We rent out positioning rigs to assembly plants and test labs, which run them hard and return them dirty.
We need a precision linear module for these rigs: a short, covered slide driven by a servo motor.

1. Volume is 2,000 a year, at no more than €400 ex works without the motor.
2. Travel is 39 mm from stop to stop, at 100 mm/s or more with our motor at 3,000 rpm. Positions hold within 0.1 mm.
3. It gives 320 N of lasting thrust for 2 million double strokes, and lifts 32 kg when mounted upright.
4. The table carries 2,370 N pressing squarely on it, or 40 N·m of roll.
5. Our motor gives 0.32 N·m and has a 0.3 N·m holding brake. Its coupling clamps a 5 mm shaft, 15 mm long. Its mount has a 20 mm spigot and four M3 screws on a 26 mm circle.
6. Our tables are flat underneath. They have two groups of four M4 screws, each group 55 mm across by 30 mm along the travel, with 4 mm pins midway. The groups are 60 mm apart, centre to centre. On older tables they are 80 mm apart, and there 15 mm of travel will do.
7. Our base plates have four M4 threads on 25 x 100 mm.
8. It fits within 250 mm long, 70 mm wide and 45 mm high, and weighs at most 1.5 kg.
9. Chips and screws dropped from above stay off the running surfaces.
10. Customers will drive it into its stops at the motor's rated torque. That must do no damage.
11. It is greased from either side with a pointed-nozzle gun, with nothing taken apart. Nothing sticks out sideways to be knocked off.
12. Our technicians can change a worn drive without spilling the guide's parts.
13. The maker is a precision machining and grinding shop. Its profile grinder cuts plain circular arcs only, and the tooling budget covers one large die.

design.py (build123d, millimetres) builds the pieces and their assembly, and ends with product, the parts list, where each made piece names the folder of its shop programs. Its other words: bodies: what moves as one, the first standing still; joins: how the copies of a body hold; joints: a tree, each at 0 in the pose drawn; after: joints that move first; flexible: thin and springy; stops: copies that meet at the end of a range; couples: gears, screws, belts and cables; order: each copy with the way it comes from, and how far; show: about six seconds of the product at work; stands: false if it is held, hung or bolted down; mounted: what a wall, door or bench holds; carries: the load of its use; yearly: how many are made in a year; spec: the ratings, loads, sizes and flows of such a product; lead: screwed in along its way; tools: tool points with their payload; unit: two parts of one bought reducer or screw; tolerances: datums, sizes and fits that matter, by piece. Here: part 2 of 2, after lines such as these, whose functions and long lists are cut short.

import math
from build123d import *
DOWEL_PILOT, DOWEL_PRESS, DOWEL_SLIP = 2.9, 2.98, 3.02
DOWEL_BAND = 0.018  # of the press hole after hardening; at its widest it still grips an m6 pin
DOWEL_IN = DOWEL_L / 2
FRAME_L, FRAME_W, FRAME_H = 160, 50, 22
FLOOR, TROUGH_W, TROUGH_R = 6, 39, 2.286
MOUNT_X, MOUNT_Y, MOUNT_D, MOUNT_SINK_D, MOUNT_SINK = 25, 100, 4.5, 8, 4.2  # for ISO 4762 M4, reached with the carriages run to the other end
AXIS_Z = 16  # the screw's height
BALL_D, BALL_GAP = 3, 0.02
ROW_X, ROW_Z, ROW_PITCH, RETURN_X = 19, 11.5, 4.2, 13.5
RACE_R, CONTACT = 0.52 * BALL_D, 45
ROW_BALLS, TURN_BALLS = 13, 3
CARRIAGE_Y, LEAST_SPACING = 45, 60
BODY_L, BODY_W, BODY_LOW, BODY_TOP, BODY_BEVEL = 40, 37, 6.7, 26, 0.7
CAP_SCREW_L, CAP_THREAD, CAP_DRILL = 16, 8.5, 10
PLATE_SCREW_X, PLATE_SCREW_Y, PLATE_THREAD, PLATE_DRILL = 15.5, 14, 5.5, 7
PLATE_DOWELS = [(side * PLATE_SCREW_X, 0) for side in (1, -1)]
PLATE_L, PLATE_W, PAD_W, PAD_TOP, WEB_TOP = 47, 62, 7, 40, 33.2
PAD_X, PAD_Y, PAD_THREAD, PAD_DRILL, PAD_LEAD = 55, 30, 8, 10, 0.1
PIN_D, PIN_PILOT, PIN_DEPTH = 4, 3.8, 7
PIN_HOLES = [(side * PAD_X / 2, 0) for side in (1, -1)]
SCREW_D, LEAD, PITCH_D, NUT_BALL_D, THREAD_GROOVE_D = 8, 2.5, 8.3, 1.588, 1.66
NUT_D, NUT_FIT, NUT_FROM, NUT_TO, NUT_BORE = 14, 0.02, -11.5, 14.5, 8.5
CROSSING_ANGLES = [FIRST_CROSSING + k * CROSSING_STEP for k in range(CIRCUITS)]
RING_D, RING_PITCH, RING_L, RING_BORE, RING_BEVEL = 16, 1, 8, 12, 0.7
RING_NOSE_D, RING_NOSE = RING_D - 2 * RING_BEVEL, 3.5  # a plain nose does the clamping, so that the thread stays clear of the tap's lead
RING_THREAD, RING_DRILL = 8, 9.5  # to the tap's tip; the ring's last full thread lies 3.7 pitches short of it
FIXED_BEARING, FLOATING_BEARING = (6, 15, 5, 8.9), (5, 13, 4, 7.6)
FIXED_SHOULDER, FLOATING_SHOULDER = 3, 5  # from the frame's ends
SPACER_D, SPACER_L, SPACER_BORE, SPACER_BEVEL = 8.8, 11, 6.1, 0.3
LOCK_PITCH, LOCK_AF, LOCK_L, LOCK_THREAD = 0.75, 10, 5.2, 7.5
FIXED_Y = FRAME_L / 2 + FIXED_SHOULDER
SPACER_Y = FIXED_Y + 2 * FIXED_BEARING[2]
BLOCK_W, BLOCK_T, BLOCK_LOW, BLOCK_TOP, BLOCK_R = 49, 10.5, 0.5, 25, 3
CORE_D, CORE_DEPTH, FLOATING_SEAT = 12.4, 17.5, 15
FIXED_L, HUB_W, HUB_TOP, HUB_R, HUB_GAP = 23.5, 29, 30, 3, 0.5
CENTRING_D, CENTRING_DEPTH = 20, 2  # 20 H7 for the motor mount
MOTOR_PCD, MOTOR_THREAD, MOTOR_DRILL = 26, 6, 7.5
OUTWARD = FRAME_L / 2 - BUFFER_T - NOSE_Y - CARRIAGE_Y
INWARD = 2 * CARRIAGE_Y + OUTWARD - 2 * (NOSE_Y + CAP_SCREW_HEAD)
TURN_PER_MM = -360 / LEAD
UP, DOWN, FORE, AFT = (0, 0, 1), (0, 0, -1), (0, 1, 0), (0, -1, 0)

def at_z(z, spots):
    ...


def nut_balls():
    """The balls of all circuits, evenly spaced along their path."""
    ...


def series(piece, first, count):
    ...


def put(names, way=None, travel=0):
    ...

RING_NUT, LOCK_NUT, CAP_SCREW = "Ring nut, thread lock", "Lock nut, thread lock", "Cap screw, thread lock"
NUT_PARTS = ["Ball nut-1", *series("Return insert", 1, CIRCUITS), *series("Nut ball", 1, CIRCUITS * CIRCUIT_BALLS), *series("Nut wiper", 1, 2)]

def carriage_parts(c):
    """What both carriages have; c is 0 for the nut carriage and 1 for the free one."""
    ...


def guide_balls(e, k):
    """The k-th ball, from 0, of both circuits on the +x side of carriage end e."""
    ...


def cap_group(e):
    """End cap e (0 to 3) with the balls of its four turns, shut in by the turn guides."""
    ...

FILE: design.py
def carriage_steps(c):
    """Caps, greased balls, wires and wipers."""
    ends = (2 * c, 2 * c + 1)
    ways = (FORE, AFT) if c == 0 else (AFT, FORE)
    steps = [put([f"@cap {ends[0] + 1}"], ways[0], 15)]
    for k in range(ROW_BALLS):
        steps.append(put([ball for e in ends for row in (0, ROW_BALLS) for ball in guide_balls(e, row + (ROW_BALLS - 1 - k if e == ends[0] else k))], ways[1], BODY_L + 5))
    steps.append(put([f"@cap {ends[1] + 1}"], ways[1], 15))
    steps += [put(series("Retaining wire", 2 * e + 1, 2), (way[1], 0, 0), 10) for e, way in zip(ends, ways)]
    for e, way in zip(ends, ways):
        steps += [put([f"Wiper-{e + 1}"], way, 15), put([f"Wiper plate-{e + 1}"], way, 15), put(series(CAP_SCREW, 2 * e + 1, 2), way, 20)]
    return steps


def ball_nut_group():
    length = NUT_TO - NUT_FROM
    windows = [math.radians(a) for a in CROSSING_ANGLES]
    return {"group": "ball nut", "steps": [
        put(["Ball nut-1"]),
        *(put([f"Return insert-{n}"], (math.cos(a), 0, -math.sin(a)), 10) for n, a in enumerate(windows, 1)),
        *({"put": [f"Nut ball-{n}"], "path": [(-spot.position.X, 0, spot.position.Y), (0, length, 0)]} for n, spot in enumerate(nut_balls(), 1)),
        put(["Nut wiper-1"], AFT, 5),
        put(["Nut wiper-2"], FORE, 5)]}


def bearing(kind, n):
    return [f"{kind} bearing inner ring-{n}", f"{kind} bearing outer ring-{n}"]


def thread(male, d, pitch, start, end):
    return {"male": male, "d": d, "pitch": pitch, "from": start, "to": end}


def bores(position, *spots):
    return [{"at": at, "size": "H7", "position": position, "ra": 0.8} for at in spots]


def raceway_limits(outward):
    """The four raceways, each named by the line on which its balls bear."""
    reach = outward * BALL_D / 2 * math.sin(math.radians(CONTACT))
    return [{"at": (side * (ROW_X + reach), 0, ROW_Z + row * (ROW_PITCH / 2 - reach)), "position": 0.01, "ra": 0.2} for side in (1, -1) for row in (-1, 1)]


def carriage_drawing(*features):
    """Placed from the ground top, which so stands equally high over the raceways in both carriages."""
    dowels = at_z(BODY_TOP - DOWEL_IN / 2, PLATE_DOWELS)
    return {"datums": [(0, 0, BODY_TOP), *dowels], "features": [*raceway_limits(-1), *({"at": at, "size": [0, DOWEL_BAND]} for at in dowels), *features]}


BALL_SCREW = {"bought": "ball screw and cylindrical nut 8 x 2.5, rolled, grade 7, ends machined, 2.2 kN"}
ANGULAR = {"bought": "angular contact ball bearing 719/6, 6 x 15 x 5, matched pair 1.6 kN", "material": "bearing steel", "finish": "bright steel"}
BLACK_SCREW = {"finish": "blackened steel"}
CLOSED_UP = 2 * CARRIAGE_Y - LEAST_SPACING


def pair_at(y):
    """Both carriages, with the nut carriage y from where it is drawn."""
    return {"screw": y * TURN_PER_MM, "trail": y + CLOSED_UP}


product = {
    "name": "Precision linear module with ball screw, cover plate and two carriages",
    "yearly": 2000,
    "pieces": {
        "Frame": {"folder": "frame", "material": "bearing steel 100Cr6", "finish": "blackened steel"},
        "Fixed block": {"folder": "fixed_block", "material": "aluminium 6061-T6", "finish": "#232326 anodised",
                        "threads": [thread(False, RING_D, RING_PITCH, (0, FIXED_L - CENTRING_DEPTH, AXIS_Z), (0, FIXED_L - CENTRING_DEPTH - RING_THREAD, AXIS_Z))]},
        "Floating block": {"folder": "floating_block", "material": "aluminium A380", "finish": "#1e1e20 paint"},
        "Cover": {"folder": "cover", "material": "aluminium 6063-T6", "finish": "#232326 anodised"},
        "Cover support": {"folder": "cover_support", "material": "aluminium 6061-T6", "finish": "#232326 anodised"},
        "Buffer": {"folder": "buffer", "material": "TPU", "finish": "black rubber"},
        "Nut carriage": {"folder": "nut_carriage", "material": "case-hardening steel 16MnCr5", "finish": "ground steel",
                         "threads": [thread(False, RING_D, RING_PITCH, (0, -BODY_L / 2, AXIS_Z), (0, RING_THREAD - BODY_L / 2, AXIS_Z))]},
        "Free carriage": {"folder": "free_carriage", "material": "case-hardening steel 16MnCr5", "finish": "ground steel"},
        "Carriage plate": {"folder": "carriage_plate", "material": "aluminium 6061-T6", "finish": "aluminium"},
        "End cap": {"folder": "end_cap", "material": "acetal (POM)", "finish": "black plastic"},
        "Turn guide": {"folder": "turn_guide", "material": "acetal (POM)", "finish": "white plastic"},
        "Wiper": {"folder": "wiper", "material": "rubber NBR", "finish": "black rubber"},
        "Wiper plate": {"folder": "wiper_plate", "material": "stainless steel 304", "finish": "stainless steel"},
        "Retaining wire": {"folder": "retaining_wire", "material": "stainless steel 304", "finish": "stainless steel"},
        RING_NUT: {"folder": "ring_nut", "material": "free-cutting steel 11SMnPb30", "finish": "blackened steel",
                   "threads": [thread(True, RING_D, RING_PITCH, (0, 0, RING_NOSE), (0, 0, RING_L))]},
        "Spacer": {"folder": "spacer", "material": "free-cutting steel 11SMnPb30", "finish": "blackened steel"},
        "Ball screw": {**BALL_SCREW, "material": "bearing steel", "finish": "bright steel", "grams": 63,
                       "threads": [thread(True, FIXED_BEARING[0], LOCK_PITCH, (0, 0, SPACER_Y + SPACER_L - 1), (0, 0, SPACER_Y + SPACER_L - 1 + LOCK_THREAD))]},
        "Ball nut": {**BALL_SCREW, "material": "bearing steel", "finish": "grey steel", "grams": 15},
        "Return insert": {**BALL_SCREW, "material": "acetal (POM)", "finish": "white plastic", "grams": 0.1},
        "Nut ball": {**BALL_SCREW, "material": "bearing steel", "finish": "bright steel", "grams": 0.016},
        "Nut wiper": {**BALL_SCREW, "material": "acetal (POM)", "finish": "white plastic", "grams": 0.1},
        "Guide ball": {"bought": f"BALL {BALL_D}"},
        "Fixed bearing inner ring": {**ANGULAR, "grams": 1.2},
        "Fixed bearing outer ring": {**ANGULAR, "grams": 2.7},
        "Floating bearing inner ring": {"bought": "BEARING 695"},
        "Floating bearing outer ring": {"bought": "BEARING 695"},
        "Circlip": {"bought": "shaft circlip DIN 471 5 x 0.6, groove 4.8 x 0.7", "material": "spring steel", "finish": "blackened spring steel", "grams": 0.09, "flexible": True},
        LOCK_NUT: {"bought": "ISO4032 M6x0.75"},
        "Set screw": {"bought": "ISO4026 M3x4", **BLACK_SCREW},
        "Block screw": {"bought": "ISO4762 M3x12", **BLACK_SCREW},
        "Support screw": {"bought": "ISO4762 M3x12", **BLACK_SCREW},
        "Plate screw": {"bought": "ISO4762 M3x8", **BLACK_SCREW},
        "Cover screw": {"bought": "ISO7380 M3x8", **BLACK_SCREW},
        CAP_SCREW: {"bought": f"ISO7380 M2.5x{CAP_SCREW_L}", **BLACK_SCREW},  # 0.1 N m only, as it clamps through acetal
        "Plate dowel": {"bought": "hardened dowel pin 3 m6 x 8, steel, ISO 8734", "material": "hardened steel, 60 HRC", "finish": "ground steel", "grams": 0.44},
        "O-ring": {"bought": "ORING 2.5x1", "material": "rubber NBR"},
        "Grease nipple": {"bought": "funnel grease nipple, head after DIN 3405, serrated drive-in shank 5 x 4, with ball valve", "material": "steel", "finish": "brass", "grams": 0.8},
    },
    "bodies": {
        "frame": ["Frame-1"],
        "spindle": ["Ball screw-1", *series("Fixed bearing inner ring", 1, 2), *series("Floating bearing inner ring", 1, 2), "Circlip-1", "Spacer-1", f"{LOCK_NUT}-1"],
        "nut carriage": ["Nut carriage-1", *NUT_PARTS, f"{RING_NUT}-2", "Set screw-1", *carriage_parts(0)],
        "free carriage": ["Free carriage-1", *carriage_parts(1)],
    },
    "joins": [
        *([f"Plate dowel-{n}", "Nut carriage-1" if n < 3 else "Free carriage-1", "press"] for n in range(1, 5)),
        *([f"Buffer-{n}", "Fixed block-1" if n < 3 else "Floating block-1", "press"] for n in range(1, 5)),
        *([f"Grease nipple-{n}", f"Carriage plate-{(n + 1) // 2}", "press"] for n in range(1, 5)),
        # The 5 k5 journal and the bought nut's wipers are drawn at their nominal sizes
        *([f"Floating bearing inner ring-{n}", "Ball screw-1", "press"] for n in (1, 2)),
        *([f"Nut wiper-{n}", "Ball nut-1", "press"] for n in (1, 2)),
        ["Circlip-1", "Ball screw-1", "snap"],
    ],
    # The module is sold without motor, switches or cables: the user's servo turns the screw's journal.
    "joints": [
        {"name": "screw", "type": "hinge", "on": "frame", "moves": "spindle", "at": (0, FIXED_Y, AXIS_Z), "axis": FORE,
         "range": [OUTWARD * TURN_PER_MM, -INWARD * TURN_PER_MM], "after": {"trail": -OUTWARD}},
        {"name": "stroke", "type": "slide", "on": "frame", "moves": "nut carriage", "at": (0, CARRIAGE_Y, ROW_Z), "axis": FORE,
         "range": [-INWARD, OUTWARD], "after": {"trail": -OUTWARD}},
        {"name": "trail", "type": "slide", "on": "frame", "moves": "free carriage", "at": (0, -CARRIAGE_Y, ROW_Z), "axis": FORE,
         "range": [-OUTWARD, INWARD], "after": {"screw": OUTWARD * TURN_PER_MM}},
    ],
    "couples": [{"follows": "stroke", "drive": "screw", "ratio": 1 / TURN_PER_MM, "between": ["Ball nut-1", "Ball screw-1"], "unit": True}],
    # Inward, each carriage meets the other wherever that stands; given here with the other on its buffers
    "stops": [
        {"joint": "stroke", "at": OUTWARD, "between": ["Wiper plate-1", "Buffer-1"]},
        {"joint": "stroke", "at": -INWARD, "between": [f"{CAP_SCREW}-3", f"{CAP_SCREW}-8"]},
        {"joint": "trail", "at": -OUTWARD, "between": ["Wiper plate-3", "Buffer-3"]},
        {"joint": "trail", "at": INWARD, "between": [f"{CAP_SCREW}-8", f"{CAP_SCREW}-3"]},
    ],
    "order": [
        *(cap_group(e) for e in range(4)),
        {"group": "free", "steps": [put(["Free carriage-1"]), put(series("Plate dowel", 3, 2), UP, 10), *carriage_steps(1)]},
        ball_nut_group(),
        {"group": "drive", "steps": [  # the screw is run in last, so that a plain key reaches the ring nut and the circuits are filled in the open
            put(["Nut carriage-1"]),
            put(series("Plate dowel", 1, 2), UP, 10),
            put(["@ball nut"], AFT, 40),
            put([f"{RING_NUT}-2"], AFT, 15),
            put(["Set screw-1"], UP, 10),
            *carriage_steps(0),
            {**put(["Ball screw-1"], FORE, 175), "lead": LEAD, "at": (0, 0, AXIS_Z)}]},
        {"group": "fixed block", "steps": [
            put(["Fixed block-1"]),
            put(series("Buffer", 1, 2), AFT, 10),
            put(bearing("Fixed", 1), FORE, 25),
            put(bearing("Fixed", 2), FORE, 20),
            put([f"{RING_NUT}-1"], FORE, 15)]},
        {"group": "floating block", "steps": [put(["Floating block-1"]), put(series("Buffer", 3, 2), FORE, 10)]},
        *({"group": f"plate {n}", "steps": [
            put([f"Carriage plate-{n}"]),
            put([f"Grease nipple-{2 * n - 1}"], (hand, 0, 0), 10),
            put([f"Grease nipple-{2 * n}"], (-hand, 0, 0), 10),
            put(series("O-ring", 3 * n - 2, 3), DOWN, 5)]} for n, hand in ((1, 1), (2, -1))),
        put(["Frame-1"]),
        put(["@drive"], FORE, 185),
        put(["@free"], AFT, 85),
        put(["@fixed block"], FORE, 50),
        put(["Spacer-1"], FORE, 35),
        put([f"{LOCK_NUT}-1"], FORE, 25),
        put(series("Block screw", 1, 4), FORE, 30),  # tightened with the nut run up to this block, which it centres
        put(bearing("Floating", 1), AFT, 15),
        put(bearing("Floating", 2), AFT, 15),
        put(["Circlip-1"], AFT, 5),
        put(["@floating block"], AFT, 20),
        put(series("Block screw", 5, 4), AFT, 30),  # likewise, with both carriages run to this end
        put(["@plate 1"], UP, 15),
        put(["@plate 2"], UP, 15),
        put(series("Plate screw", 1, 8), UP, 20),
        put(series("Cover support", 1, 2), UP, 15),
        put(series("Support screw", 1, 4), UP, 20),
        put(["Cover-1"], UP, 15),
        put(series("Cover screw", 1, 4), UP, 15),
    ],
    "show": [
        {"move": pair_at(-34), "seconds": 1.2},
        {"move": pair_at(4), "seconds": 1.3},
        {"move": pair_at(-34), "seconds": 1.3},
        {"move": pair_at(4), "seconds": 1.3},
        {"move": {"screw": 0, "trail": 0}, "seconds": 1},
    ],
    # Upright, where the 320 N of lasting thrust govern: a fifth of the bearings' rating, which starts and stops may pass.
    # The screw runs back with 0.12 N m under this load, so an upright axis takes a motor with a holding brake of 0.3 N m.
    "tools": [{"on": "Carriage plate-1", "at": (PAD_X / 2, CARRIAGE_Y, PAD_TOP), "payload_kg": 32}],
    "carries": [{"on": series("Carriage plate", 1, 2), "newtons": 2370}],
    "tolerances": {
        "Frame": {"datums": [(MOUNT_X / 2, 0, 0), (FRAME_W / 2, 0, AXIS_Z), (0, FRAME_L / 2, FLOOR / 2)], "features": raceway_limits(1)},
        "Nut carriage": carriage_drawing(*bores(0.02, (0, 0, AXIS_Z))),
        "Free carriage": carriage_drawing(),
        "Carriage plate": {"datums": [(0, 0, BODY_TOP), (PLATE_SCREW_X, 0, BODY_TOP + DOWEL_IN / 2), (-PLATE_SCREW_X, DOWEL_SLIP / 2, BODY_TOP + DOWEL_IN / 2)],
                           "features": [*bores(0.04, *at_z(PAD_TOP - PIN_DEPTH / 2, PIN_HOLES)),
                                        *({"at": (x, PAD_Y / 4, PAD_TOP), "place": 0.012} for x, y in PIN_HOLES)]},  # a module's two plates are skimmed together, and so match more closely
        "Fixed block": {"datums": [(BLOCK_W / 3, 0, ROW_Z), (0, FIXED_SHOULDER + FIXED_BEARING[2], AXIS_Z)],
                        "features": bores(0.04, (0, FIXED_SHOULDER + FIXED_BEARING[2], AXIS_Z), (0, FIXED_L - CENTRING_DEPTH / 2, AXIS_Z))},
        "Floating block": {"datums": [(BLOCK_W / 3, 0, ROW_Z), (0, -FLOATING_SEAT / 2, AXIS_Z)], "features": bores(0.04, (0, -FLOATING_SEAT / 2, AXIS_Z))},
    },
    "stands": False,  # it lies steady on its sole, but works only bolted down
    "mounted": ["Frame-1"],
    "spec": {"grams": 1260, "size": [226, PLATE_W, PAD_TOP], "mates": [["Fixed block-1", f"PCD {MOTOR_PCD}"]],
             # rated: the 0.32 N m of a 100 W servo, which the user fits
             "work": [{"drive": "screw", "by": "motor", "out": "stroke", "travel": 39, "newtons": 320, "rated": 320}],
             "loads": [{"on": "Carriage plate-1", "newtons": 320, "way": FORE}]},
}
